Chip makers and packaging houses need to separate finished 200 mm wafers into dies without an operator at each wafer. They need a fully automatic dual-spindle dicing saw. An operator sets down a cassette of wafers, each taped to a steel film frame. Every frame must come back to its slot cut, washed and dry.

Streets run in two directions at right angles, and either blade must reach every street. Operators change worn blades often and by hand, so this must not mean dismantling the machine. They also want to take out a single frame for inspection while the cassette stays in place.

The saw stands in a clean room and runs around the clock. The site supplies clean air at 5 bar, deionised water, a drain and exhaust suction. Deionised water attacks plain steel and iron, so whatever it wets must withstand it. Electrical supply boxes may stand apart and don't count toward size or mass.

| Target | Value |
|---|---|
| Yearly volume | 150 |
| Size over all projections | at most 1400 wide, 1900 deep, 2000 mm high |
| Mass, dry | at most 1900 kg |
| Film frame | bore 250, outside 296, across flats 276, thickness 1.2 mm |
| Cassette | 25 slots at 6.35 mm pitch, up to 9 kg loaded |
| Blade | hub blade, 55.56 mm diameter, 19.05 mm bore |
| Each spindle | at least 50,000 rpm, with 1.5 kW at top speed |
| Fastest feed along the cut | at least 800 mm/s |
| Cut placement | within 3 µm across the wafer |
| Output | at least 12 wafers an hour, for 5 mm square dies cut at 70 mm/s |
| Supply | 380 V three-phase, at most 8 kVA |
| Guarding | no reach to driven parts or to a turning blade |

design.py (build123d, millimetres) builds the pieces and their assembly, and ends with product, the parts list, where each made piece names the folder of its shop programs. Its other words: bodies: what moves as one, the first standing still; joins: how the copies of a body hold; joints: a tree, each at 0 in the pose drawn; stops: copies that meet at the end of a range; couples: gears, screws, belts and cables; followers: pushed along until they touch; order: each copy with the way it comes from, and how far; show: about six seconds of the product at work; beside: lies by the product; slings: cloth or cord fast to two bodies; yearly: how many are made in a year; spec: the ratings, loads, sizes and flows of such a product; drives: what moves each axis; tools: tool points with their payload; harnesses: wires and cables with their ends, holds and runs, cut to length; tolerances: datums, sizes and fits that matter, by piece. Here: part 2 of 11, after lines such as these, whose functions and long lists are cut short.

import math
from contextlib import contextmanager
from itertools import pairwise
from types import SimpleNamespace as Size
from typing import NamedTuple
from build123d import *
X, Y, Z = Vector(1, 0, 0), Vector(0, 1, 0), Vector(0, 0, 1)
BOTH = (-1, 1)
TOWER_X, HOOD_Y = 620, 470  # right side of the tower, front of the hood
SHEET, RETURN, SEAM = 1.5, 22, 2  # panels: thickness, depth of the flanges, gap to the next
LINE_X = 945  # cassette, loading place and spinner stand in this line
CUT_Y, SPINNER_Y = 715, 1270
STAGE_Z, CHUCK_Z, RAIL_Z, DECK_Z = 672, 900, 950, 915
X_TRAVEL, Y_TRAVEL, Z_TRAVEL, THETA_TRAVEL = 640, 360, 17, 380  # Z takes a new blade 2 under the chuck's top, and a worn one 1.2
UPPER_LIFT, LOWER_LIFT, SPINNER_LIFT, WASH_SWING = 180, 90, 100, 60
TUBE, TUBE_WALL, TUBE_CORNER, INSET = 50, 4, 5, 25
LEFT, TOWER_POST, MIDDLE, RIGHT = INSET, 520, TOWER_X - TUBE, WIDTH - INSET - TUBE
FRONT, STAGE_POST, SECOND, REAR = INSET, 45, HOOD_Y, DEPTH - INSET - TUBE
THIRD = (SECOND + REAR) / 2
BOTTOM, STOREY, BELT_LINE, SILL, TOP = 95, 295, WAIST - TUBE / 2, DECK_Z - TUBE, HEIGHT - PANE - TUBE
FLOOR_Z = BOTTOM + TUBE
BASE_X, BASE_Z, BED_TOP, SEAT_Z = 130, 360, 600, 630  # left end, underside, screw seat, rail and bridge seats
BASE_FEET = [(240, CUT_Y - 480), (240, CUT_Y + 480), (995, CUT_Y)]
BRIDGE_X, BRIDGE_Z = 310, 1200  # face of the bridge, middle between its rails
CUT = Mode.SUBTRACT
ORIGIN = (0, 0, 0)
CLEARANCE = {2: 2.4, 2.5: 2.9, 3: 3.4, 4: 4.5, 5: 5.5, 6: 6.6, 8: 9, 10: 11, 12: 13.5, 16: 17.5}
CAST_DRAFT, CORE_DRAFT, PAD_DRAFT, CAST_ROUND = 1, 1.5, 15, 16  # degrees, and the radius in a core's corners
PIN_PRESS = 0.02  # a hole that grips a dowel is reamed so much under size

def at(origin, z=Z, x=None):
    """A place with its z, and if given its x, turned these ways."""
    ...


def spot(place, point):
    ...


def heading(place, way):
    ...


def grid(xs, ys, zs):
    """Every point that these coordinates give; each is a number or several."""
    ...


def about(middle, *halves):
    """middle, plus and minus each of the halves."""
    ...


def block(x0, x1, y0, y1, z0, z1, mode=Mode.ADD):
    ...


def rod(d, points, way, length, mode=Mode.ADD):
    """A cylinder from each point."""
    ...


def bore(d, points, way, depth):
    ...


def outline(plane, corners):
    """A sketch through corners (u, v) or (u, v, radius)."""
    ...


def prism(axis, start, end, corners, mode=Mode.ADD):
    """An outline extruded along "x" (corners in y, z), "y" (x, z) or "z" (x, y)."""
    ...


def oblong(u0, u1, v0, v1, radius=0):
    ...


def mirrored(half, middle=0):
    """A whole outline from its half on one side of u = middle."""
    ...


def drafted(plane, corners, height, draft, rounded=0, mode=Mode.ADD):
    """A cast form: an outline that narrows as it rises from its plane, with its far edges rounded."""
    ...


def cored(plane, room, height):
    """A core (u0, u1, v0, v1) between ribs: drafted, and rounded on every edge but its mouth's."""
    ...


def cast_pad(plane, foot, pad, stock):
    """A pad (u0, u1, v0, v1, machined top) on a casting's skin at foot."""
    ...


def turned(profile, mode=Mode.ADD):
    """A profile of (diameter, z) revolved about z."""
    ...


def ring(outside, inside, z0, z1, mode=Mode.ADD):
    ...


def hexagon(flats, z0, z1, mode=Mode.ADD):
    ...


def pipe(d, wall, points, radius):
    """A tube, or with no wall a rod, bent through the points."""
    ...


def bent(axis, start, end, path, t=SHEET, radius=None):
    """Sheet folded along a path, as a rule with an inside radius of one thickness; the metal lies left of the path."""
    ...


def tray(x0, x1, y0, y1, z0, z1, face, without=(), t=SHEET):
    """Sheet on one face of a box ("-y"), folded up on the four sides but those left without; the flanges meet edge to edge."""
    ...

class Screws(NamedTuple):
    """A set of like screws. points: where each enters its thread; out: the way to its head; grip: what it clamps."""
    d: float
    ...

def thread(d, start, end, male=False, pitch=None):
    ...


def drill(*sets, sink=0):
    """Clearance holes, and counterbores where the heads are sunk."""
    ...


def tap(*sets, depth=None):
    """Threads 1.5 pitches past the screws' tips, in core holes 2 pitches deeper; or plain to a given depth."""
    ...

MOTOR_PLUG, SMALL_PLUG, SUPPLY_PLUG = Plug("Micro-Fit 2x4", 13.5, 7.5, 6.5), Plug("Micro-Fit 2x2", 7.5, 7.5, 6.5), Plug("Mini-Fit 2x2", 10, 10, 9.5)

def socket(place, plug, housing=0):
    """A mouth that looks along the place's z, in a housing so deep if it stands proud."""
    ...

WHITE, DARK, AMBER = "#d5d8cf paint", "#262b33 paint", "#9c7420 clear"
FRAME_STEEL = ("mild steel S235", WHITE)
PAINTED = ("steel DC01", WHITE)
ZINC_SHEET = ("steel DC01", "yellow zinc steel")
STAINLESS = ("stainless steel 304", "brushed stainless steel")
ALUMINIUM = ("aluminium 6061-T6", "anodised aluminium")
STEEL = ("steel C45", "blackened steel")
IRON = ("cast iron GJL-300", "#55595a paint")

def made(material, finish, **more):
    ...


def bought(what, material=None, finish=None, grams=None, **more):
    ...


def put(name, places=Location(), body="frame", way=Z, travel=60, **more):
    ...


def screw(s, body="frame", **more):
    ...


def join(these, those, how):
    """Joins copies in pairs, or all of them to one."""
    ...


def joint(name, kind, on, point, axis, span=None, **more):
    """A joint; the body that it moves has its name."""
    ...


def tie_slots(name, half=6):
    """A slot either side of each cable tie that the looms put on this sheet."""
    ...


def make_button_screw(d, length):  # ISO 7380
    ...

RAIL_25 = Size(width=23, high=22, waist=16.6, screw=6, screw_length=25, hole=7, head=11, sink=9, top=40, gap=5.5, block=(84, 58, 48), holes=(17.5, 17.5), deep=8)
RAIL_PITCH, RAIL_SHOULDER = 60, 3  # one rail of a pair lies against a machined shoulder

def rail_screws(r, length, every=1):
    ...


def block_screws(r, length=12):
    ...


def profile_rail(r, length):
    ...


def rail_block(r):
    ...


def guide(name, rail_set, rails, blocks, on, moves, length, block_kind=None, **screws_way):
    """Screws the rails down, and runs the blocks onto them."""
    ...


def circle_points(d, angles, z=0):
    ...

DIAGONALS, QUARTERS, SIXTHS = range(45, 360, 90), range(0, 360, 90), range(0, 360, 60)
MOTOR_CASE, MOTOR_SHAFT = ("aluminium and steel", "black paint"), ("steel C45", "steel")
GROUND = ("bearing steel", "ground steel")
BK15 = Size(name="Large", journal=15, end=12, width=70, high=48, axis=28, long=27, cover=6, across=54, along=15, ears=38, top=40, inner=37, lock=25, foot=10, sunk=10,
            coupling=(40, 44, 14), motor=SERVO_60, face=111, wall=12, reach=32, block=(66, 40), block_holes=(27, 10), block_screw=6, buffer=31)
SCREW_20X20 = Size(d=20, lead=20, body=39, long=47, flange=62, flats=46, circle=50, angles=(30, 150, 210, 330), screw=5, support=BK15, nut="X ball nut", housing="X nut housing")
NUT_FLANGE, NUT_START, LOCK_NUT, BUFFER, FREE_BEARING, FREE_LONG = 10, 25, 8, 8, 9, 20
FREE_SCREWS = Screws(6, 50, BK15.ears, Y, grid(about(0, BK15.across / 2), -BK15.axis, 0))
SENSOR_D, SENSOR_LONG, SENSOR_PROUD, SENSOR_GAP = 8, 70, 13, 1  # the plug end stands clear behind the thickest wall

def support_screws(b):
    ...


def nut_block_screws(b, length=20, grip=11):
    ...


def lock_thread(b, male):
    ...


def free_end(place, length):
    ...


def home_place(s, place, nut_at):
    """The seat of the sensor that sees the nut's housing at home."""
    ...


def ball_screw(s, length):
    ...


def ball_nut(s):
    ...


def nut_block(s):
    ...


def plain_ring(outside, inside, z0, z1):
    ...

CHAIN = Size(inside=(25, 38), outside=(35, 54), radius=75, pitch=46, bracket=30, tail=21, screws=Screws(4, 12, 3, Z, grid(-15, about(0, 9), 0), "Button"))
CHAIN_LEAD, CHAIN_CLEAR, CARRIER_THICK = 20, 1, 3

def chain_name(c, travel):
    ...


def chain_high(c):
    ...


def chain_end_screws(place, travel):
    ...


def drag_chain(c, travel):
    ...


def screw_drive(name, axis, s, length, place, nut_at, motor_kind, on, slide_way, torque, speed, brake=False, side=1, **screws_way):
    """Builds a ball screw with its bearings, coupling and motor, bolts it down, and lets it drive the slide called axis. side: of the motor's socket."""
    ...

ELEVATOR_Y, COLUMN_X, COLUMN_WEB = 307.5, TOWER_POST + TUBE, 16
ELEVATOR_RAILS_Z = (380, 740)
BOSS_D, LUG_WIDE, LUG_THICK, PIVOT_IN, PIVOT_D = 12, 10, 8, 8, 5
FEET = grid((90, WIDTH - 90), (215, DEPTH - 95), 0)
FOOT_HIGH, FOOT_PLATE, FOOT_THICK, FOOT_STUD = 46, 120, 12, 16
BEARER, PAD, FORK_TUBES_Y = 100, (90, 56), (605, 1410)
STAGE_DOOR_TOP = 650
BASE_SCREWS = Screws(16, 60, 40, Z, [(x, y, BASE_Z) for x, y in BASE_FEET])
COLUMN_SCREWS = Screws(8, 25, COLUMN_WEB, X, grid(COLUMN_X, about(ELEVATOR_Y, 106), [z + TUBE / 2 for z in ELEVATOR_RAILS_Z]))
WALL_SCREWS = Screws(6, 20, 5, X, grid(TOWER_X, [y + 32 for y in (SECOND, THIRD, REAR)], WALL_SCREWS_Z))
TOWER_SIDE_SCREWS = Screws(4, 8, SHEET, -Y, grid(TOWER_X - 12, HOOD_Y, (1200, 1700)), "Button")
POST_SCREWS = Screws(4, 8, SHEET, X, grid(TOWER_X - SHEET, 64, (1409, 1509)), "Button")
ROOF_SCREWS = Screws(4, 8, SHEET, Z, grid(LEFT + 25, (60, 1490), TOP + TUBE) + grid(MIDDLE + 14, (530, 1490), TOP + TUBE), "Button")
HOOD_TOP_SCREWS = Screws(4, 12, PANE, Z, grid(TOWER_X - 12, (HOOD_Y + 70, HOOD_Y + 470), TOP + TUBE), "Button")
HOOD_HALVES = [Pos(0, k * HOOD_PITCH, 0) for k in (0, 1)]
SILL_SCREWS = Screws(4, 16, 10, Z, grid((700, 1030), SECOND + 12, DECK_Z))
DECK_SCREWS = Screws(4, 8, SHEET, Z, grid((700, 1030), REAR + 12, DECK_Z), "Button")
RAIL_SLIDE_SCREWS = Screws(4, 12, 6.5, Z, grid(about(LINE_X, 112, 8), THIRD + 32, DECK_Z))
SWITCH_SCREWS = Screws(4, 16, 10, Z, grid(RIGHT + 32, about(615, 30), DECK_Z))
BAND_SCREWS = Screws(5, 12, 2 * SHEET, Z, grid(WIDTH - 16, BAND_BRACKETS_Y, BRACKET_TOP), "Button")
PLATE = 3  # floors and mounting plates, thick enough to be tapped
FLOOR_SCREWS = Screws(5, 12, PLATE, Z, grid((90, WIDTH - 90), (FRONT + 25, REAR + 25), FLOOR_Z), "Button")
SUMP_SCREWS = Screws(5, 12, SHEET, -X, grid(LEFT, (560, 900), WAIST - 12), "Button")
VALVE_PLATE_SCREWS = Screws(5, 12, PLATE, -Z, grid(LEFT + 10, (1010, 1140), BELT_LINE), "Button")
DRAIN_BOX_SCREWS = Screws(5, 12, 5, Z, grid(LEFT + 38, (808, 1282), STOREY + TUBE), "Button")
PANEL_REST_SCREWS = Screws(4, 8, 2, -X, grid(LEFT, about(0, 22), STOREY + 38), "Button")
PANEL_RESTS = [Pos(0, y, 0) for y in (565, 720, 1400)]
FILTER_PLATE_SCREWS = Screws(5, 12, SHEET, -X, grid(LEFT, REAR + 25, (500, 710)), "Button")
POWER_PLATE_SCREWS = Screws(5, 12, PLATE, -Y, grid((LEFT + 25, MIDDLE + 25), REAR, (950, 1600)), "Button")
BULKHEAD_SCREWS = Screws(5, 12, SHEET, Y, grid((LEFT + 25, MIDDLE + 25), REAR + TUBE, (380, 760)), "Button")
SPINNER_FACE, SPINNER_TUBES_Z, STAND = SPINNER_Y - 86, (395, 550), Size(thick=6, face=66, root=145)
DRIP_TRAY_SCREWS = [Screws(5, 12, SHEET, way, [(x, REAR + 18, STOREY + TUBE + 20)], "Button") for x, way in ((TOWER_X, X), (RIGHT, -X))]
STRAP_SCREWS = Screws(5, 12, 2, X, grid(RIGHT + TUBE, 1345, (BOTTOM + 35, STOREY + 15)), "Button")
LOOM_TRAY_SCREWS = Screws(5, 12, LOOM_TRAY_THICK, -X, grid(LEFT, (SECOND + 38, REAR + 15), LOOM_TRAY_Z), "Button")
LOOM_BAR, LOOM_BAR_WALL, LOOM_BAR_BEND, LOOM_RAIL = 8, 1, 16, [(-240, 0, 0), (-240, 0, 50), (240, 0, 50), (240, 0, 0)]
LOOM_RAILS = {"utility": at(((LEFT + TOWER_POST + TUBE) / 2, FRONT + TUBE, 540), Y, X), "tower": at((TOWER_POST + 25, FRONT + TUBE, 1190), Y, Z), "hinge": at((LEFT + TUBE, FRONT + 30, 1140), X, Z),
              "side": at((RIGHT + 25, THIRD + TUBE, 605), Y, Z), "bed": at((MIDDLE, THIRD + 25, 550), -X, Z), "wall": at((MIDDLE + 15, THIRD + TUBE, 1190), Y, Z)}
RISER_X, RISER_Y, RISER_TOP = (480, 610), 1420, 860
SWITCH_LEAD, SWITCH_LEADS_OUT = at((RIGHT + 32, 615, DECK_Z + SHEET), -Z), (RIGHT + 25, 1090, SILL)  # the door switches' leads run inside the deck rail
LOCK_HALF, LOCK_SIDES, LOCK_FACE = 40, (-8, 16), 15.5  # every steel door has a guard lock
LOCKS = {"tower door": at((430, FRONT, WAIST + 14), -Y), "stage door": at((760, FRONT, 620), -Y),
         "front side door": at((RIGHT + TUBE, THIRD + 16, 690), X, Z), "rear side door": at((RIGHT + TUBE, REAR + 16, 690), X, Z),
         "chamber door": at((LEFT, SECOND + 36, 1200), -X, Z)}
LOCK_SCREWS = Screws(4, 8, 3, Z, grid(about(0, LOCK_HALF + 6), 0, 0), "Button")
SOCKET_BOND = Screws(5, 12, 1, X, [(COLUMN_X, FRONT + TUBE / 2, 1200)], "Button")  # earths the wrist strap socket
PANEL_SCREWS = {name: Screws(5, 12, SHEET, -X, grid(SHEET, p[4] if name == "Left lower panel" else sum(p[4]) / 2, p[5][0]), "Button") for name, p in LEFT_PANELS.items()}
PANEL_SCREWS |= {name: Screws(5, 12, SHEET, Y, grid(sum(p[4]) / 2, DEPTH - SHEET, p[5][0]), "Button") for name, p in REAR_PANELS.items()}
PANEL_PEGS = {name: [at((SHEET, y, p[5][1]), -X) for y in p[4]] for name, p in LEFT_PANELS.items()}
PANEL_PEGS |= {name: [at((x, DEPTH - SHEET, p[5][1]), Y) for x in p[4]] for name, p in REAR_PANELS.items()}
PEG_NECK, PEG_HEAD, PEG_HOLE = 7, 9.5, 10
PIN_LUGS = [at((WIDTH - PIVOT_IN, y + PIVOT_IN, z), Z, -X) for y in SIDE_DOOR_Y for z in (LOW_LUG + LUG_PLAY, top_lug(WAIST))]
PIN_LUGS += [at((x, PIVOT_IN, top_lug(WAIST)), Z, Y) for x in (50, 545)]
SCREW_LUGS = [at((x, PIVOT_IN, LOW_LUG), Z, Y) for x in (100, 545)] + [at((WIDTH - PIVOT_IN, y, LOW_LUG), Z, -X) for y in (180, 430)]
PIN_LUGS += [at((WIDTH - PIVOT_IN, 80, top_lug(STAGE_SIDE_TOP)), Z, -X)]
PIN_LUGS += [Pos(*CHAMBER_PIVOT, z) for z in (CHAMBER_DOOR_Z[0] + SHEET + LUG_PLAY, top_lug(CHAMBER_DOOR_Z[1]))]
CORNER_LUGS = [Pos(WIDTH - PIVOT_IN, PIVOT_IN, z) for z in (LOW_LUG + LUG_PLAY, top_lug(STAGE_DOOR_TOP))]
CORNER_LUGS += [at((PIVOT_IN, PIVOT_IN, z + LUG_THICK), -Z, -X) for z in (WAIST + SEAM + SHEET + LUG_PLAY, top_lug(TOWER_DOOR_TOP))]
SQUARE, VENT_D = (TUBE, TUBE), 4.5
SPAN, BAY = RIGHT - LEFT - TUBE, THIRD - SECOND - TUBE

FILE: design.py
MEMBERS = {
    "Frame left sill": ("y", REAR + TUBE - FRONT, SQUARE, grid(LEFT, FRONT, (BOTTOM, TOP))),
    "Frame floor tube": ("x", SPAN, SQUARE, grid(LEFT + TUBE, (FRONT, SECOND, THIRD, REAR), BOTTOM)),
    "Frame right sill": ("y", REAR + TUBE - STAGE_POST, SQUARE, [(RIGHT, STAGE_POST, BOTTOM)]),
    "Frame tall post": ("z", TOP - FLOOR_Z, SQUARE, grid((LEFT, TOWER_POST), FRONT, FLOOR_Z) + [(LEFT, REAR, FLOOR_Z)] + grid(MIDDLE, (SECOND, THIRD, REAR), FLOOR_Z)),
    "Frame side post": ("z", SILL - FLOOR_Z, SQUARE, grid(RIGHT, (THIRD, REAR, SECOND), FLOOR_Z)),
    "Frame stage post": ("z", STAGE_DOOR_TOP - FLOOR_Z, SQUARE, [(RIGHT, STAGE_POST, FLOOR_Z)]),
    "Frame packer": ("x", TUBE, SQUARE, grid((LEFT, RIGHT), FORK_TUBES_Y, FLOOR_Z)),
    "Frame lifting tube": ("x", SPAN + 2 * TUBE, (TUBE, 100), grid(LEFT, FORK_TUBES_Y, STOREY - 100)),
    "Frame stage side rail": ("y", SECOND - STAGE_POST - TUBE, SQUARE, [(RIGHT, STAGE_POST + TUBE, STOREY)]),
    "Frame left rail": ("y", REAR - FRONT - TUBE, SQUARE, grid(LEFT, FRONT + TUBE, (STOREY, BELT_LINE))),
    "Frame right rail": ("y", BAY, SQUARE, grid(RIGHT, (THIRD + TUBE, SECOND + TUBE), STOREY)),
    "Frame bearer": ("x", SPAN, (BEARER, TUBE), grid(LEFT + TUBE, [y + PAD[1] / 2 + TUBE_CORNER - BEARER for _, y in BASE_FEET], STOREY)),  # clear of the elevator
    "Frame elevator rail": ("y", SECOND - FRONT, SQUARE, grid(TOWER_POST, FRONT + TUBE, ELEVATOR_RAILS_Z)),
    "Frame stage rail": ("x", RIGHT - TOWER_POST - TUBE, SQUARE, [(TOWER_POST + TUBE, FRONT, 595)]),
    "Frame upper post": ("z", TOP - BELT_LINE - TUBE, SQUARE, [(LEFT, SECOND, BELT_LINE + TUBE)]),
    "Frame front rail": ("x", TOWER_POST - LEFT - TUBE, SQUARE, [(LEFT + TUBE, FRONT, BELT_LINE)]),
    "Frame deck tube": ("x", RIGHT - TOWER_X, SQUARE, grid(TOWER_X, (SECOND, THIRD, REAR), SILL) + grid(TOWER_X, THIRD, SPINNER_TUBES_Z)),
    "Frame deck rail": ("y", REAR + TUBE - SECOND, SQUARE, [(RIGHT, SECOND, SILL), (MIDDLE, SECOND, TOP)]),
    "Frame tower tube": ("x", MIDDLE - LEFT - TUBE, SQUARE, grid(LEFT + TUBE, (FRONT, REAR), TOP) + [(LEFT + TUBE, REAR, BELT_LINE)])}


def member_size(name):
    axis, length, section, _ = MEMBERS[name]
    sizes = list(section)
    sizes.insert("xyz".index(axis), length)
    return Vector(sizes)


def member(name, *tapped, clear=None, vent=False, passages=()):
    """A length of tube with its low corner at the origin; one that is welded shut has a vent.
    Tubes of one length are drilled in one jig: through one wall, wherever these screws meet any of them.
    """
    axis, length, (u, v), corners = MEMBERS[name]

    def on_tube(points):
        near = {tuple(Vector(p) - Vector(corner)) for p in points for corner in corners}
        return sorted(p for p in near if all(-0.01 < c < size + 0.01 for c, size in zip(p, member_size(name))))

    with BuildPart() as part:
        prism(axis, 0, length, oblong(0, u, 0, v, TUBE_CORNER))
        prism(axis, 0, length, oblong(TUBE_WALL, u - TUBE_WALL, TUBE_WALL, v - TUBE_WALL, TUBE_CORNER - TUBE_WALL), CUT)
        tap(*[s._replace(points=on_tube(s.points)) for s in tapped], depth=TUBE_WALL)
        if clear:
            bore(CLEARANCE[clear.d], on_tube([(x, y, STOREY + TUBE) for x, y, _ in clear.points]), -Z, TUBE_WALL)
        if passages:
            bore(13, on_tube(passages), Z, TUBE_WALL)
        if vent:
            bore(VENT_D, (u, v / 2, u / 2) if axis == "z" else (u / 2, u / 2, 0), -X if axis == "z" else Z, TUBE_WALL)
    return part.part


@made(*FRAME_STEEL)
def make_frame_left_sill():
    return member("Frame left sill", ROOF_SCREWS)


@made(*FRAME_STEEL)
def make_frame_floor_tube():
    return member("Frame floor tube", FLOOR_SCREWS)


@made(*FRAME_STEEL)
def make_frame_right_sill():
    return member("Frame right sill", STRAP_SCREWS)


@made(*FRAME_STEEL)
def make_frame_tall_post():
    return member("Frame tall post", SOCKET_BOND, FILTER_PLATE_SCREWS, POWER_PLATE_SCREWS, BULKHEAD_SCREWS, LOOM_TRAY_SCREWS, WALL_SCREWS, TOWER_SIDE_SCREWS, DRIP_TRAY_SCREWS[0])


@made(*FRAME_STEEL)
def make_frame_side_post():
    return member("Frame side post", LOCK_SCREWS.on(LOCKS["front side door"]), DRIP_TRAY_SCREWS[1])


@made(*FRAME_STEEL)
def make_frame_stage_post():
    return member("Frame stage post", vent=True)


@made(*FRAME_STEEL)
def make_frame_lifting_tube():
    return member("Frame lifting tube")


@made(*FRAME_STEEL)
def make_frame_packer():
    return member("Frame packer")


@made(*FRAME_STEEL)
def make_frame_upper_post():
    return member("Frame upper post", LOOM_TRAY_SCREWS, LOCK_SCREWS.on(LOCKS["chamber door"]))


@made(*FRAME_STEEL)
def make_frame_stage_side_rail():
    return member("Frame stage side rail", vent=True)


@made(*FRAME_STEEL)
def make_frame_left_rail():
    return member("Frame left rail", DRAIN_BOX_SCREWS, PANEL_REST_SCREWS.on(*PANEL_RESTS), SUMP_SCREWS, VALVE_PLATE_SCREWS)


@made(*FRAME_STEEL)
def make_frame_right_rail():
    return member("Frame right rail", STRAP_SCREWS)


@made(*FRAME_STEEL)
def make_frame_bearer():
    return member("Frame bearer", clear=BASE_SCREWS)


@made(*FRAME_STEEL)
def make_frame_elevator_rail():
    return member("Frame elevator rail", COLUMN_SCREWS)


@made(*FRAME_STEEL)
def make_frame_stage_rail():
    return member("Frame stage rail", LOCK_SCREWS.on(LOCKS["stage door"]))


@made(*FRAME_STEEL)
def make_frame_front_rail():
    return member("Frame front rail", LOCK_SCREWS.on(LOCKS["tower door"]))


@made(*FRAME_STEEL)
def make_frame_deck_tube():
    return member("Frame deck tube", SILL_SCREWS, DECK_SCREWS, RAIL_SLIDE_SCREWS)


@made(*FRAME_STEEL)
def make_frame_deck_rail():
    return member("Frame deck rail", SWITCH_SCREWS.on(*HOOD_HALVES), ROOF_SCREWS, HOOD_TOP_SCREWS.on(*HOOD_HALVES),
                  passages=[SWITCH_LEADS_OUT] + [spot(half * SWITCH_LEAD, (0, 0, SHEET + TUBE_WALL)) for half in HOOD_HALVES])


@made(*FRAME_STEEL)
def make_frame_tower_tube():
    return member("Frame tower tube", vent=True)


@made(*FRAME_STEEL)
def make_spinner_bracket():
    tubes_face = THIRD + TUBE
    half = [(STAND.root + 30, tubes_face + STAND.thick), (STAND.root, tubes_face + STAND.thick), (STAND.face, SPINNER_FACE)]
    with BuildPart() as part:
        bent("z", SPINNER_TUBES_Z[0], SPINNER_TUBES_Z[1] + TUBE, mirrored(half, LINE_X), STAND.thick)
        tap(guided_screws(GUIDED_32, SPINNER_LIFT).on(SPINNER_CYLINDER), depth=STAND.thick)
    return part.part


@made(*FRAME_STEEL, threads=[thread(FOOT_STUD, ORIGIN, (0, 0, FOOT_THICK), False, 1.5)])
def make_foot_plate():
    with BuildPart() as part:
        prism("z", 0, FOOT_THICK, oblong(*about(0, FOOT_PLATE / 2), *about(0, FOOT_PLATE / 2), 8))
        Hole(FOOT_STUD / 2)
    return part.part


@made(*FRAME_STEEL)
def make_base_pad():
    with BuildPart() as part:
        prism("z", STOREY + TUBE - BASE_Z, 0, oblong(*about(0, PAD[0] / 2), *about(0, PAD[1] / 2), 8))
        Hole(BASE_SCREWS.d / 2)
    return part.part


@made(*FRAME_STEEL)
def make_panel_boss():
    with BuildPart() as part:
        rod(BOSS_D, ORIGIN, -Z, INSET - SHEET)
        tap(Screws(5, 12, SHEET, Z, [ORIGIN]))
    return part.part


@made(*FRAME_STEEL)
def make_panel_peg():
    root, groove = SHEET - INSET, SHEET + 0.5
    with BuildPart() as part:
        turned([(0, root), (BOSS_D, root), (BOSS_D, 0), (PEG_NECK, 0), (PEG_NECK, groove), (PEG_HEAD, groove), (PEG_HEAD, groove + 1), (PEG_NECK, groove + 2), (0, groove + 2)])
    return part.part


@made(*FRAME_STEEL)
def make_post_cover_boss():
    with BuildPart() as part:
        rod(BOSS_D, ORIGIN, -Z, TOWER_X - SHEET - COLUMN_X)
        tap(POST_SCREWS._replace(out=Z, points=[ORIGIN]))
    return part.part


def lug(hole):
    half = LUG_WIDE / 2
    with BuildPart() as part:
        block(0, INSET - PIVOT_IN, -half, half, 0, LUG_THICK)
        rod(LUG_WIDE, ORIGIN, Z, LUG_THICK)
        Hole(hole / 2)
    return part.part


@made(*FRAME_STEEL)
def make_pin_lug():  # reamed for its pin
    return lug(PIVOT_D - PIN_PRESS)


@made(*FRAME_STEEL)
def make_screw_lug():  # tapped M5
    return lug(PIVOT_D)


CORNER_LUG_REACH = 54


@made(*FRAME_STEEL)
def make_corner_lug():
    half, post = LUG_WIDE / 2, PIVOT_IN - INSET
    with BuildPart() as part:
        prism("z", 0, LUG_THICK, [(half, 0), (half, CORNER_LUG_REACH, 4), (post, CORNER_LUG_REACH), (post, CORNER_LUG_REACH - 14), (-half, CORNER_LUG_REACH - 14, 4), (-half, 0)])
        rod(LUG_WIDE, ORIGIN, Z, LUG_THICK)
        Hole((PIVOT_D - PIN_PRESS) / 2)
    return part.part


@made(*FRAME_STEEL)
def make_band_bracket():
    with BuildPart() as part:
        block(-9, 11, -10, 10, -50, 0)
        tap(BAND_SCREWS._replace(points=[ORIGIN]))
    return part.part


@made(*FRAME_STEEL)
def make_loom_rail():
    with BuildPart() as part:
        pipe(LOOM_BAR, LOOM_BAR_WALL, LOOM_RAIL, LOOM_BAR_BEND)
    return part.part


@made(*PAINTED)
def make_loom_riser():
    with BuildPart() as part:
        bent("x", *RISER_X, [(REAR, RISER_TOP), (RISER_Y, RISER_TOP), (RISER_Y, STOREY)], PLATE)
        tie_slots("Loom riser")
    return part.part


@bought("levelling mount 120 with rubber pad, M16 x 1.5 stud and lock nut, for 700 kg", "steel and rubber", "black paint", 1770, threads=[thread(FOOT_STUD, (0, 0, BOTTOM - FOOT_THICK), (0, 0, FOOT_HIGH + 85), True, 1.5)])
def make_levelling_foot():
    with BuildPart() as part:
        turned([(0, 0), (109, 0), (109, 11), (120, 11), (120, FOOT_HIGH - 6), (108, FOOT_HIGH), (FOOT_STUD, FOOT_HIGH), (FOOT_STUD, FOOT_HIGH + 85), (0, FOOT_HIGH + 85)])
        block(-5, 5, -5, 5, FOOT_HIGH, FOOT_HIGH + 95)
        hexagon(24, BOTTOM - FOOT_THICK - 8, BOTTOM - FOOT_THICK)
    return part.part


tubes = {}  # each copy's low and high corner


def tubes_meeting(low, high, lap):
    """The tubes that touch this box over at least lap in two ways."""
    laps = {name: sorted(min(b, d) - max(a, c) for a, b, c, d in zip(low, high, *box)) for name, box in tubes.items()}
    return [name for name, each in laps.items() if each[0] > -0.01 and each[1] >= lap]


def weld_on(name, places, root, way):
    """Welds copies to the tubes that their point root lies on; they come from their own way."""
    names = []
    for place in places:
        names += put(name, place, way=heading(place, way))
        for under in tubes_meeting(spot(place, root), spot(place, root), -0.01):
            join(names[-1:], [under], "weld")
    return names


for kind, corner in sorted([(kind, Vector(c)) for kind, (*_, corners) in MEMBERS.items() for c in corners], key=lambda each: each[1].Z):
    tube = put(kind, Pos(corner), travel=20)
    join(tubes_meeting(corner, corner + member_size(kind), 20), tube, "weld")
    tubes[tube[0]] = (corner, corner + member_size(kind))
for foot in FEET:
    weld_on("Foot plate", [Pos(foot) * Pos(0, 0, BOTTOM - FOOT_THICK)], (-40 if foot[0] < TOWER_X else 40, 0, FOOT_THICK), -Z)
join(["Frame deck tube-1", "Frame deck tube-2"], put("Spinner bracket", way=Y), "weld")
weld_on("Base pad", [Pos(p) for p in BASE_SCREWS.points], (0, 0, STOREY + TUBE - BASE_Z), Z)
weld_on("Panel boss", [at(p, s.out) for s in PANEL_SCREWS.values() for p in s.points], (0, 0, SHEET - INSET), Z)
weld_on("Panel peg", [peg for pegs in PANEL_PEGS.values() for peg in pegs], (0, 0, SHEET - INSET), Z)
weld_on("Post cover boss", [at(p, X) for p in POST_SCREWS.points], (0, 0, COLUMN_X + SHEET - TOWER_X), Z)
pin_lugs = weld_on("Pin lug", PIN_LUGS, (INSET - PIVOT_IN, 0, LUG_THICK / 2), -X)
weld_on("Screw lug", SCREW_LUGS, (INSET - PIVOT_IN, 0, LUG_THICK / 2), -X)
corner_lugs = weld_on("Corner lug", CORNER_LUGS, (PIVOT_IN - INSET, CORNER_LUG_REACH - 5, LUG_THICK / 2), X)
weld_on("Band bracket", [Pos(p) for p in BAND_SCREWS.points], (-9, 0, -35), X)
weld_on("Loom rail", LOOM_RAILS.values(), LOOM_RAIL[0], Z)
join(["Loom rail-1"], ["Frame tall post-2"], "weld")
join(["Frame lifting tube-2", "Frame tower tube-1"], put("Loom riser", path=[Y * -100, X * -150, Z * 1550]), "weld")
put("Levelling foot", [Pos(foot) for foot in FEET], way=-Z, travel=70)

# ---------------------------------------------------------------- fittings of the panels
TINTED = ("acrylic", AMBER)
LATCH, LATCH_HOLE = (17, 35), (14, 31)
PANEL_THREADS = {16: 1, 22: 1.5}
MAGNET_D, MAGNET_THICK = 10, 3
DOOR_INTERLOCK = "coded safety door switch with guard locking by a 500 N holding magnet, latches with 30 N when released, 24 V 3 W, 2 channels, with in and out leads for a series chain"


@bought(DOOR_INTERLOCK, "pbt and steel", "red plastic", 150)
def make_door_interlock():
    with BuildPart() as part:
        prism("y", *LOCK_SIDES, mirrored([(LOCK_HALF + 12, 0), (LOCK_HALF + 12, LOCK_SCREWS.grip), (LOCK_HALF, LOCK_SCREWS.grip), (LOCK_HALF, LOCK_FACE)]))
        drill(LOCK_SCREWS)
    return part.part


def snap_body(wide, high, deep):
    """The part of a fitting behind its panel, with a barb on each side."""
    half = wide / 2 - 0.1
    prism("y", *about(0, high / 2 - 0.1), mirrored([(half, 0), (half, -SHEET), (half + 0.6, -SHEET), (half, -SHEET - 4), (half, -deep)]))


def barbed(hole, deep):
    """The same for a round fitting, as a stretch of its turned profile."""
    d = hole - 0.2
    return [(d, -deep), (d, -SHEET - 4), (d + 1, -SHEET), (d, -SHEET), (d, 0)]


@bought("flush push latch 17 x 35, snaps into 1.5 sheet", "abs", "chrome", 12)
def make_flush_latch():
    with BuildPart() as part:
        prism("z", 0, 1.5, oblong(*about(0, LATCH[0] / 2), *about(0, LATCH[1] / 2), 1.5))
        snap_body(*LATCH_HOLE, 18)
        prism("z", -14, 1.5, oblong(-5, 5, -2, 13, 1), CUT)
    return part.part


def panel_thread(d, male):
    return [thread(d, (0, 0, -SHEET), (0, 0, -12 if male else -SHEET - 5), male, PANEL_THREADS[d])]


@bought("fixing ring of a 22 mm panel device, M22 x 1.5", "pa6", "grey plastic", 4, threads=panel_thread(22, False))
def make_large_fixing_ring():
    return plain_ring(29, 22, -SHEET - 5, -SHEET)


@bought("fixing ring of a 16 mm panel device, M16 x 1", "pa6", "grey plastic", 2, threads=panel_thread(16, False))
def make_small_fixing_ring():
    return plain_ring(21, 16, -SHEET - 5, -SHEET)


def panel_device(name, d, places, body="frame"):
    """Puts devices through their holes, and their rings on from behind."""
    way = heading(places[0], Z)
    names = put(name, places, body, way)
    put("Large fixing ring" if d == 22 else "Small fixing ring", places, body, -way)
    return names


@made(*FRAME_STEEL)
def make_magnet_holder():  # welded behind the edge of an opening
    with BuildPart() as part:
        block(-8, 8, -8, 20, -8, 0)
        bore(MAGNET_D + 0.1, ORIGIN, -Z, MAGNET_THICK)
    return part.part


@bought(f"MAGNET {MAGNET_D}x{MAGNET_THICK}")
def make_disc_magnet():
    with BuildPart() as part:
        rod(MAGNET_D, ORIGIN, Z, MAGNET_THICK)
    return part.part


def magnets(places, sheet):
    way = heading(places[0], Z)
    holders = put("Magnet holder", places, way=-way)
    discs = put("Disc magnet", [place * Pos(0, 0, -MAGNET_THICK) for place in places], way=way)
    join(holders, sheet, "weld")
    join(discs, holders, "glue")
    return discs


# ---------------------------------------------------------------- base and X axis
BED_END, BED_HALF, CROSS_END, CROSS_HALF, BED_SKIN = 1115, 192, 400, 550, BED_TOP - 6
CAST_WALL, CAST_DECK, CAST_RIB, KEY_HOLE, SPOT_FACE = 34, 40, 26, 40, 2
BASE_STOCK, GATE = 4, Size(half=50, high=30, draft=10)
BASE_PARTING = BASE_Z - BASE_STOCK
BRIDGE_BACK, BRIDGE_HALF, PORTAL_HALF, PORTAL_TOP, BRIDGE_TOP, BRIDGE_FOOT = BASE_X, 515, 215, 1020, 1360, 30
X_RAIL_LONG, X_RAIL_HALF, X_BLOCK_HALF, X_SCREW_LONG, X_NUT = 880, 110, 70, 720, 70
X_RAILS = [Pos(LINE_X - X_TRAVEL / 2, y, SEAT_Z) for y in about(CUT_Y, X_RAIL_HALF)]
X_SCREW = at((LINE_X - X_TRAVEL + X_NUT - NUT_START, CUT_Y, BED_TOP + BK15.axis + BK15.foot), X, Y)
X_RAIL_SCREWS = rail_screws(RAIL_25, X_RAIL_LONG).on(*X_RAILS)
PAN_Z, PAN_RIM, PAN_HALF, PAN_X = 730, 800, 185, (90, 1165)
PAN_POSTS = grid((175, 1085), about(CUT_Y, 163), BED_TOP)
PAN_STUD, COVER_STUD, STUD_RELIEF, POST_FLATS = 14, 12, 2.5, 14
BRIDGE_SCREWS = Screws(12, 50, BRIDGE_FOOT, Z, grid((175, 245), about(CUT_Y, 365, 60), SEAT_Z))
BRIDGE_PINS, BRIDGE_PIN_D, BRIDGE_PIN_LONG = grid(210, about(CUT_Y, 365), SEAT_Z), 12, 40
X_HOME, X_FREE_END = home_place(SCREW_20X20, X_SCREW, NUT_START + X_TRAVEL), free_end(X_SCREW, X_SCREW_LONG)
TRAY_SCREWS = Screws(6, 20, CARRIER_THICK, Z, grid((770, 1020), PAN_POSTS[1][1], BED_TOP))
BRIDGE_SEATS = [(156, BRIDGE_X, *sorted((CUT_Y + s * PORTAL_HALF, CUT_Y + s * BRIDGE_HALF)), SEAT_Z) for s in BOTH]
X_RAIL_SEATS = [(*about(rail.position.X, X_RAIL_LONG / 2 + 3), *about(rail.position.Y, 17), SEAT_Z + rise) for rail, rise in zip(X_RAILS, (RAIL_SHOULDER, 0))]
BASE_PADS = BRIDGE_SEATS + X_RAIL_SEATS + [
    (X_SCREW.position.X - BK15.face - 2, X_SCREW.position.X + 2, *about(CUT_Y, BK15.width / 2 + 2), BED_TOP),
    (*about(X_FREE_END.position.X, FREE_LONG / 2 + 2), *about(CUT_Y, BK15.width / 2 + 2), BED_TOP + BK15.foot),
    *[(*about(x, 10), *about(y, 10), z) for x, y, z in [*PAN_POSTS, *TRAY_SCREWS.points, X_HOME.position]]]
X_RAIL_EDGE = X_RAILS[0].position.Y - RAIL_25.width / 2
BASE_RIBS = (BASE_X + CAST_WALL - CAST_RIB / 2, CROSS_END - CAST_WALL + CAST_RIB / 2, 620, 855, BED_END - CAST_WALL + CAST_RIB / 2)
BED_ROOMS = [(a + CAST_RIB / 2, b - CAST_RIB / 2, *about(CUT_Y, BED_HALF - CAST_WALL)) for a, b in zip(BASE_RIBS, BASE_RIBS[1:])]
WING_ROOMS = [(*BED_ROOMS[0][:2], *sorted((CUT_Y + s * a, CUT_Y + s * b))) for s in BOTH for a, b in ((BED_HALF, 340), (340 + CAST_RIB, CROSS_HALF - CAST_WALL))]

TABLE = Pos(LINE_X, CUT_Y, SEAT_Z + RAIL_25.top)  # the table's pieces stand round the middle of its underside
TABLE_HALF, TABLE_WIDE, TABLE_THICK, THETA_PLATE = 120, 140, 22, 12
THETA_D, THETA_HIGH, THETA_BORE, THETA_FACE, THETA_THREAD = 200, 90, 50, 150, 17
THETA_Z = TABLE_THICK + THETA_PLATE
X_BLOCK_SCREWS = block_screws(RAIL_25, 20).on(*[Pos(p) for p in grid(about(0, X_BLOCK_HALF), about(0, X_RAIL_HALF), -RAIL_25.top)])
X_NUT_SCREWS = nut_block_screws(BK15).on(at((X_NUT, 0, -BK15.reach), X, Y))
THETA_PLATE_SCREWS = Screws(8, 25, THETA_PLATE, Z, grid(about(0, 107), about(0, 60), TABLE_THICK))
THETA_SCREWS = Screws(6, 20, 5, -Z, circle_points(175, DIAGONALS, THETA_Z))
COVER_POSTS = grid(about(0, 88), about(0, 88), THETA_Z)
BELLOWS_WIDE, BELLOWS_HIGH, BELLOWS_FOLD, BELLOWS_FOLDS, BELLOWS_SHUT, BELLOWS_TOP = 300, 70, 25, 18, 88, 835
COVER_TOP = BELLOWS_TOP - TABLE.position.Z
CHAIN_ARM_X, CHAIN_ARM_THICK, X_CHAIN_Y = TABLE_HALF - 10, 3, 227
CHAIN_ARM_SCREWS = Screws(5, 12, CHAIN_ARM_THICK, Z, grid(CHAIN_ARM_X, (115, 131), TABLE_THICK), "Button")
X_CHAIN = TABLE * Pos(CHAIN_ARM_X + CHAIN.bracket / 2 - X_TRAVEL / 2, X_CHAIN_Y, TABLE_THICK - CHAIN_CLEAR - chain_high(CHAIN))
COVER_SCREWS = Screws(6, 12, 2 * SHEET, Z, [(x, y, COVER_TOP - SHEET) for x, y, _ in COVER_POSTS], "Button")


def base_shell(stock=0):
    """The base's outside as it is cast, with stock on what is machined."""
    half = [(BASE_X, CROSS_HALF, 24), (CROSS_END, CROSS_HALF, 24), (CROSS_END, BED_HALF, 40), (BED_END, BED_HALF, 24)]
    corners = [(x, CUT_Y - y, r) for x, y, r in half] + [(x, CUT_Y + y, r) for x, y, r in half[::-1]]
    with BuildPart() as part:
        drafted(Plane.XY.offset(BASE_PARTING), corners, BED_SKIN - BASE_PARTING, CAST_DRAFT, 6)
        for pad in BASE_PADS:
            cast_pad(Plane.XY, BED_SKIN, pad, stock)
        skin = part.faces().filter_by(Plane.XY).filter_by_position(Axis.Z, BED_SKIN - 0.1, BED_SKIN + 0.1)[0]
        fillet([edge for root in skin.inner_wires() for edge in root.edges()], 4)
    return part.part


def base_cores():
    """The rooms between the ribs, open below, with the holes in the walls that also take the slings."""
    with BuildPart() as part:
        for room in BED_ROOMS + WING_ROOMS:
            cored(Plane.XY.offset(BASE_PARTING), room, BED_SKIN - CAST_DECK - BASE_PARTING)
        for x0, x1, _, _ in BED_ROOMS[1:]:
            prism("y", *about(CUT_Y, BED_HALF), oblong(*about((x0 + x1) / 2, 45), 430, 520, 25))
        for x0, _, y0, y1 in BED_ROOMS[:1] + WING_ROOMS[::2]:
            prism("x", BASE_X, x0 + CAST_WALL, oblong(*about((y0 + y1) / 2, 45), 430, 520, 25))
        for x, y in BASE_FEET:  # each of the three feet bridges a room
            long = (BED_ROOMS[0] if x < CROSS_END else BED_ROOMS[-1])[:2]
            top = BASE_Z + BASE_SCREWS.grip + SPOT_FACE
            prism("x", *long, mirrored([(32, BASE_PARTING), (30, top, 6)], y), CUT)
    return part.part

@made(*IRON)
def make_base():
    with BuildPart() as part:
        add(base_shell())
        add(base_cores(), mode=CUT)
        prism("x", BASE_X, BASE_X + 10, mirrored([(GATE.half, BASE_PARTING), (GATE.half - GATE.high * math.tan(math.radians(GATE.draft)), BASE_PARTING + GATE.high)], CUT_Y))  # where the runner is cut off
        block(BASE_X, BED_END, *about(CUT_Y, CROSS_HALF), BASE_PARTING, BASE_Z, CUT)
        block(BASE_X, BED_END, X_RAIL_EDGE, X_RAIL_EDGE + 40, SEAT_Z, SEAT_Z + RAIL_SHOULDER, CUT)
        drill(BASE_SCREWS)
        bore(KEY_HOLE, [(x, y, BASE_Z + BASE_SCREWS.grip) for x, y in BASE_FEET], Z, SEAT_Z - BASE_Z)  # for the spot facer and the key
        tap(X_RAIL_SCREWS, support_screws(BK15).on(X_SCREW), FREE_SCREWS.on(X_FREE_END), BRIDGE_SCREWS, TRAY_SCREWS, Screws(8, PAN_STUD, 0, Z, PAN_POSTS))
        bore(BRIDGE_PIN_D - PIN_PRESS, BRIDGE_PINS, -Z, BRIDGE_PIN_LONG / 2 + 2)
        bore(SENSOR_D, X_HOME.position, -Z, SENSOR_LONG)
    return part.part


X_GUIDE = f"profile rail and carriage 25, standard, {X_RAIL_LONG} long, 26.5 kN"
X_BALL_SCREW = f"ground ball screw and nut 20 x 20, thread {X_SCREW_LONG} long, 11.1 kN"


@bought(X_GUIDE, *GROUND, 2825)
def make_x_rail():
    return profile_rail(RAIL_25, X_RAIL_LONG)


@bought(X_GUIDE, *GROUND, 510, threads=block_screws(RAIL_25).threads(RAIL_25.deep))
def make_x_rail_block():
    return rail_block(RAIL_25)


@bought(X_BALL_SCREW, *GROUND, 1730, threads=lock_thread(BK15, True))
def make_x_ball_screw():
    return ball_screw(SCREW_20X20, X_SCREW_LONG)


@bought(X_BALL_SCREW, *GROUND, 382)
def make_x_ball_nut():
    return ball_nut(SCREW_20X20)


@made(*STEEL)
def make_x_nut_housing():
    return nut_block(SCREW_20X20)


@made("cast iron GJL-300", "ground steel")
def make_x_table():
    with BuildPart() as part:
        prism("z", 0, TABLE_THICK, oblong(*about(0, TABLE_HALF), *about(0, TABLE_WIDE), 8))
        drill(X_BLOCK_SCREWS, X_NUT_SCREWS, sink=TABLE_THICK)
        tap(THETA_PLATE_SCREWS, depth=TABLE_THICK)
        tap(CHAIN_ARM_SCREWS)
    return part.part


@bought(chain_name(CHAIN, X_TRAVEL), "pa6 glass filled", "black plastic", 540)
def make_x_drag_chain():
    return drag_chain(CHAIN, X_TRAVEL)


@made(*ZINC_SHEET)
def make_chain_tray():
    x, y, z = X_CHAIN.position
    web = CUT_Y + BED_HALF + 1
    with BuildPart() as part:
        bent("x", x - CHAIN.bracket - 10, PAN_POSTS[-1][0] - 15, [(TRAY_SCREWS.points[0][1] - 12, BED_TOP), (web, BED_TOP), (web, z - CARRIER_THICK), (y + 29, z - CARRIER_THICK)], CARRIER_THICK)
        drill(TRAY_SCREWS)
        tap(CHAIN.screws.on(X_CHAIN), depth=CARRIER_THICK)
    return part.part


@made("mild steel S235", "yellow zinc steel")
def make_x_chain_arm():
    with BuildPart() as part:
        prism("z", TABLE_THICK, TABLE_THICK + CHAIN_ARM_THICK, oblong(CHAIN_ARM_X - 35, TABLE_HALF, 106, X_CHAIN_Y + 24, 3))
        drill(CHAIN_ARM_SCREWS)
        tap(chain_end_screws(TABLE.inverse() * X_CHAIN, X_TRAVEL), depth=CHAIN_ARM_THICK)
        tie_slots("X chain arm")
    return part.part


@made(*ALUMINIUM, threads=Screws(8, 10, 0, Z, COVER_POSTS).threads(THETA_PLATE))
def make_theta_plate():
    with BuildPart() as part:
        prism("z", TABLE_THICK, THETA_Z, oblong(*about(0, TABLE_HALF), *about(0, 105), 8))
        Hole(THETA_BORE / 2)
        block(-8, 8, 0, 105, TABLE_THICK, TABLE_THICK + 9, CUT)  # way for the vacuum and air hoses
        drill(THETA_PLATE_SCREWS)
        drill(THETA_SCREWS, sink=THETA_PLATE)
        bore(8, COVER_POSTS, -Z, THETA_PLATE)
    return part.part


THETA_MOTOR = "torque motor 200 x 90 with encoder, 20 N m, 400 rpm, hole 50"
ROTOR_TOP, THETA_SOCKET = THETA_Z + THETA_HIGH, at((0, THETA_D / 2 + 8, THETA_Z + 10), Y)
HUB_SCREWS = Screws(6, 20, 5, Z, circle_points(125, QUARTERS, ROTOR_TOP))


@bought(THETA_MOTOR, *MOTOR_CASE, 7000, threads=THETA_SCREWS.threads(THETA_THREAD))
def make_theta_motor():
    with BuildPart() as part:
        turned([(THETA_BORE, THETA_Z), (THETA_D, THETA_Z), (THETA_D, ROTOR_TOP - 5), (THETA_FACE + 0.1, ROTOR_TOP - 5), (THETA_FACE + 0.1, ROTOR_TOP - 50), (THETA_BORE, ROTOR_TOP - 50)])
        socket(THETA_SOCKET, MOTOR_PLUG, 12)
        tap(THETA_SCREWS, depth=THETA_THREAD)
    return part.part


@bought(THETA_MOTOR, "steel", "nickel", 4600, threads=HUB_SCREWS.threads(THETA_THREAD))
def make_theta_motor_rotor():
    with BuildPart() as part:
        ring(THETA_FACE, THETA_BORE, ROTOR_TOP - 50, ROTOR_TOP)
        tap(HUB_SCREWS, depth=THETA_THREAD)
    return part.part


def stud_post(high, stud):
    """A hexagon post: M8 stud below, M6 thread above."""
    with BuildPart() as part:
        hexagon(POST_FLATS, 0, high)
        turned([(0, -stud), (6.2, -stud), (8, 0.9 - stud), (8, -STUD_RELIEF), (6.2, -STUD_RELIEF), (6.2, 0), (0, 0)])
        tap(Screws(6, 12, SHEET, Z, [(0, 0, high)]))
    return part.part


@made("stainless steel 303", "stainless steel", threads=[thread(8, (0, 0, -STUD_RELIEF), (0, 0, -COVER_STUD), True)])
def make_table_cover_post():
    return stud_post(COVER_TOP - SHEET - THETA_Z, COVER_STUD)


put("Base", path=[(0, 0, 20), (-1300, 0, 0)])
screw(BASE_SCREWS, path=[Z * 320])
guide("X", X_RAIL_SCREWS, X_RAILS, about(X_TRAVEL / 2, X_BLOCK_HALF), "frame", ["x axis"] * 2, X_RAIL_LONG)
joint("x axis", "slide", "frame", TABLE.position, X, [-X_TRAVEL, 0])
screw_drive("X", "x axis", SCREW_20X20, X_SCREW_LONG, X_SCREW, NUT_START + X_TRAVEL, "Large motor", "frame", X, 1.27, 1000, side=-1)
put("X table", TABLE, "x axis")
screw(X_BLOCK_SCREWS.on(TABLE), "x axis")
screw(X_NUT_SCREWS.on(TABLE), "x axis")
put("Chain tray")
screw(TRAY_SCREWS)
put("X drag chain", X_CHAIN)
screw(CHAIN.screws.on(X_CHAIN))
put("X chain arm", TABLE, "x axis")
screw(CHAIN_ARM_SCREWS.on(TABLE), "x axis")

# ---------------------------------------------------------------- drain pan, bellows and chuck, but for the chuck's top
SLOT_HALF, UPSTAND_TOP, ANCHOR = 108, BELLOWS_TOP - BELLOWS_FOLD - 1, 3
BELLOWS_ENDS = (LINE_X - X_TRAVEL - TABLE_HALF - BELLOWS_SHUT, LINE_X + TABLE_HALF + BELLOWS_SHUT)
COVER_COLLAR = Size(d=114.3, wall=2, high=9)
PAN_SCREWS = Screws(6, 12, SHEET, Z, [(x, y, PAN_Z) for x, y, _ in PAN_POSTS], "Button")
TUNNEL_END, WINDOW, WINDOW_LAP, WINDOW_THICK = BELLOWS_ENDS[0] - ANCHOR, (305, 121), 10, 3
# Blades are changed from the left, through the chamber door and the whole end of the tunnel: a head is run into the opening, where both hands reach its nut in plain sight.
HATCH_HALF, HATCH_LAP, HATCH_SEAL, HATCH_GAP, HATCH_FOLD = (186, 96), 18, 3, 2, 12
HATCH = at((TUNNEL_END - SHEET, CUT_Y, 925), -X)
HATCH_SCREWS = Screws(4, 12, HATCH_GAP + SHEET, Z, grid(about(0, HATCH_HALF[0] - HATCH_LAP / 2), 0, 0))
BELLOWS_SCREWS = Screws(4, 8, ANCHOR, -X, grid(0, about(0, 110), -16), "Button")  # from outside into its end frame
CHUCK = Pos(LINE_X, CUT_Y, CHUCK_Z)  # the chuck's pieces stand round the middle of its top
CHUCK_THICK, SUPPORT_THICK, SUPPORT_D, CHUCK_BOSS, HUB_NECK, VACUUM_BORE = 26, 28, 200, 40, 90, 6
HUB_TOP = CHUCK_Z - CHUCK_THICK - SUPPORT_THICK - TABLE.position.Z
SUPPORT_SCREWS = Screws(6, 25, 16, Z, circle_points(68, DIAGONALS, -CHUCK_THICK - SUPPORT_THICK))
DRIVE_PIN = (70, 0, -CHUCK_THICK)
CLAMPS = [CHUCK * Rot(0, 0, a) for a in QUARTERS]
CLAMP_R, CLAMP_Z, CLAMP_CASE, CLAMP_SHAFT, CLAMP_ARM_Z = 153, -16, 24, 5, (-36, -28)
FINGER_TOP = -0.3  # a shut clamp stays under the blade's path
CLAMP_ARM_SCREWS = Screws(4, 12, 4, Z, grid(88, about(0, 10), CLAMP_ARM_Z[0]))
CLAMP_SCREWS = Screws(3, 12, 8, -Z, grid(about(CLAMP_R, 8), 29, CLAMP_ARM_Z[1]))
FORK_X, FORK_TOP = -142, CHUCK_Z + 2 - TABLE.position.Z
FORKS = [TABLE * Pos(0, y, 0) for y in about(0, 136)]
FORK_SCREWS = Screws(4, 8, SHEET, -Z, grid((-108, -92), 0, COVER_TOP), "Button")
FORK_SOCKET, CLAMP_PORT = at((-100, 0, COVER_TOP), -Z), at((CLAMP_R, 44, CLAMP_Z - 7), Y)
UNION_INLETS = [at((0, 0, ROTOR_TOP - 60), -Z), at((9.5, 0, ROTOR_TOP - 45), -Z)]  # vacuum, air
HUB_SPIGOT, CLAMP_AIR_R, CLAMP_AIR_D, CLAMP_AIR_Z, HUB_SEALS, HUB_CORD = 16, 15.5, 5, -44, (19, 40), 1.5  # air for the clamps goes up beside the vacuum


@made("stainless steel 303", "stainless steel", threads=[thread(8, (0, 0, -STUD_RELIEF), (0, 0, -PAN_STUD), True)])
def make_pan_post():
    return stud_post(PAN_Z - BED_TOP, PAN_STUD)


@made(*STAINLESS)
def make_drain_pan():
    with BuildPart() as part:
        tray(PAN_X[0], PAN_X[1] - SHEET, *about(CUT_Y, PAN_HALF), PAN_Z, PAN_RIM, "-z", ["-x", "+x"])  # a plain channel; its left end spills into the sump
        prism("z", PAN_Z, PAN_RIM, oblong(LINE_X - X_TRAVEL - 120, LINE_X + 125, *about(CUT_Y, SLOT_HALF), 3), CUT)
        drill(PAN_SCREWS)
    return part.part


@made(*STAINLESS)
def make_pan_end():  # seal-welded all along the channel's end
    with BuildPart() as part:
        prism("x", PAN_X[1] - SHEET, PAN_X[1], mirrored([(PAN_HALF, PAN_Z, 2 * SHEET), (PAN_HALF, PAN_RIM)], CUT_Y))
    return part.part


@bought("sealing button screw M6 x 12 with an O-ring under its head, stainless", "stainless steel", "stainless steel", 4, threads=[thread(6, ORIGIN, (0, 0, -12), True)])
def make_sealing_screw():
    return make_button_screw(6, 12)


def screw_tight(s, body="frame"):
    put("Sealing screw", [Pos(p) * Pos(0, 0, s.grip) for p in s.points], body, Z, s.length + 1)


@made(*STAINLESS)
def make_pan_upstand():  # the bellows slide on its lip
    half = (BELLOWS_ENDS[1] - BELLOWS_ENDS[0]) / 2
    with BuildPart() as part:
        bent("x", -half, half, [(SLOT_HALF + 14, UPSTAND_TOP), (SLOT_HALF, UPSTAND_TOP), (SLOT_HALF, PAN_Z + SHEET)])
    return part.part


@made(*STAINLESS)
def make_bellows_anchor():
    foot = PAN_Z + SHEET - BELLOWS_TOP
    with BuildPart() as part:
        prism("x", -ANCHOR, 0, mirrored([(SLOT_HALF + 4, foot), (BELLOWS_WIDE / 2, -BELLOWS_HIGH, 3), (BELLOWS_WIDE / 2, 0, 3)]))
        drill(BELLOWS_SCREWS)
    return part.part


def arch(sunk, thick):
    half = BELLOWS_WIDE / 2 - sunk
    return mirrored([(half - thick, -sunk - thick), (half - thick, -BELLOWS_HIGH), (half, -BELLOWS_HIGH), (half, -sunk)])


def bellows(length):
    """Folds along x under z = 0, from the collar on its end frame to the one on its table flange."""
    wall = 1.5
    step = (length - ANCHOR - 2 * wall) / (2 * BELLOWS_FOLDS)
    deep = min(math.sqrt(BELLOWS_FOLD ** 2 - step ** 2), BELLOWS_FOLD - wall)
    with BuildPart() as part:
        loft([outline(Plane.YZ.offset(ANCHOR + wall + k * step), arch(deep * (k % 2), wall)) for k in range(2 * BELLOWS_FOLDS + 1)], ruled=True)
        for x in (ANCHOR, length - wall):
            prism("x", x, x + wall, arch(0, 10))
    return part.part


BELLOWS = f"bellows way cover {BELLOWS_WIDE} x {BELLOWS_HIGH}, {BELLOWS_FOLDS} folds, 78 to 762 long, vulcanised to a tapped end frame and a screw-on flange, both stainless"
BELLOWS_OPEN = BELLOWS_SHUT + X_TRAVEL


@bought(BELLOWS, "coated polyester fabric", "black rubber", 300, flexible=True)
def make_left_bellows():
    return bellows(BELLOWS_OPEN - SHEET)


@bought(BELLOWS, "coated polyester fabric", "black rubber", 300, flexible=True)
def make_right_bellows():
    return bellows(BELLOWS_SHUT - SHEET)


@bought(BELLOWS, "stainless steel", "stainless steel", 230, threads=BELLOWS_SCREWS.threads(ANCHOR))
def make_bellows_end_frame():
    with BuildPart() as part:
        prism("x", 0, ANCHOR, arch(0, BELLOWS_FOLD))
        tap(BELLOWS_SCREWS, depth=ANCHOR)
    return part.part


@bought(BELLOWS, "stainless steel", "stainless steel", 210)
def make_bellows_table_flange():  # it laps over the table cover, under two of its sealing screws
    top = COVER_TOP + SHEET
    with BuildPart() as part:
        prism("x", TABLE_HALF, TABLE_HALF + SHEET, [(y, COVER_TOP + z) for y, z in arch(0, BELLOWS_FOLD)])
        bent("y", -100, 100, [(TABLE_HALF + SHEET, top - BELLOWS_FOLD), (TABLE_HALF + SHEET, top), (78, top)])
        drill(COVER_SCREWS)
    return part.part


@made(*STAINLESS)
def make_table_cover():
    with BuildPart() as part:
        tray(*about(0, TABLE_HALF), *about(0, BELLOWS_WIDE / 2), COVER_TOP - BELLOWS_HIGH, COVER_TOP, "+z")
        prism("x", *about(0, TABLE_HALF), oblong(*about(0, BELLOWS_WIDE / 2 - BELLOWS_FOLD), 0, COVER_TOP - BELLOWS_FOLD, 2), CUT)
        Hole(HUB_NECK / 2 + 2)
        drill(COVER_SCREWS)
        drill(FORK_SCREWS.on(*[TABLE.inverse() * fork for fork in FORKS]))
        bore(8, [spot(TABLE.inverse() * fork, FORK_SOCKET.position) for fork in FORKS], -Z, SHEET)
    return part.part


@made("stainless steel 304", "stainless steel")
def make_table_cover_collar():  # seal-welded on; it stands up inside the skirt of the chuck support
    return plain_ring(COVER_COLLAR.d, COVER_COLLAR.d - 2 * COVER_COLLAR.wall, COVER_TOP, COVER_TOP + COVER_COLLAR.high)
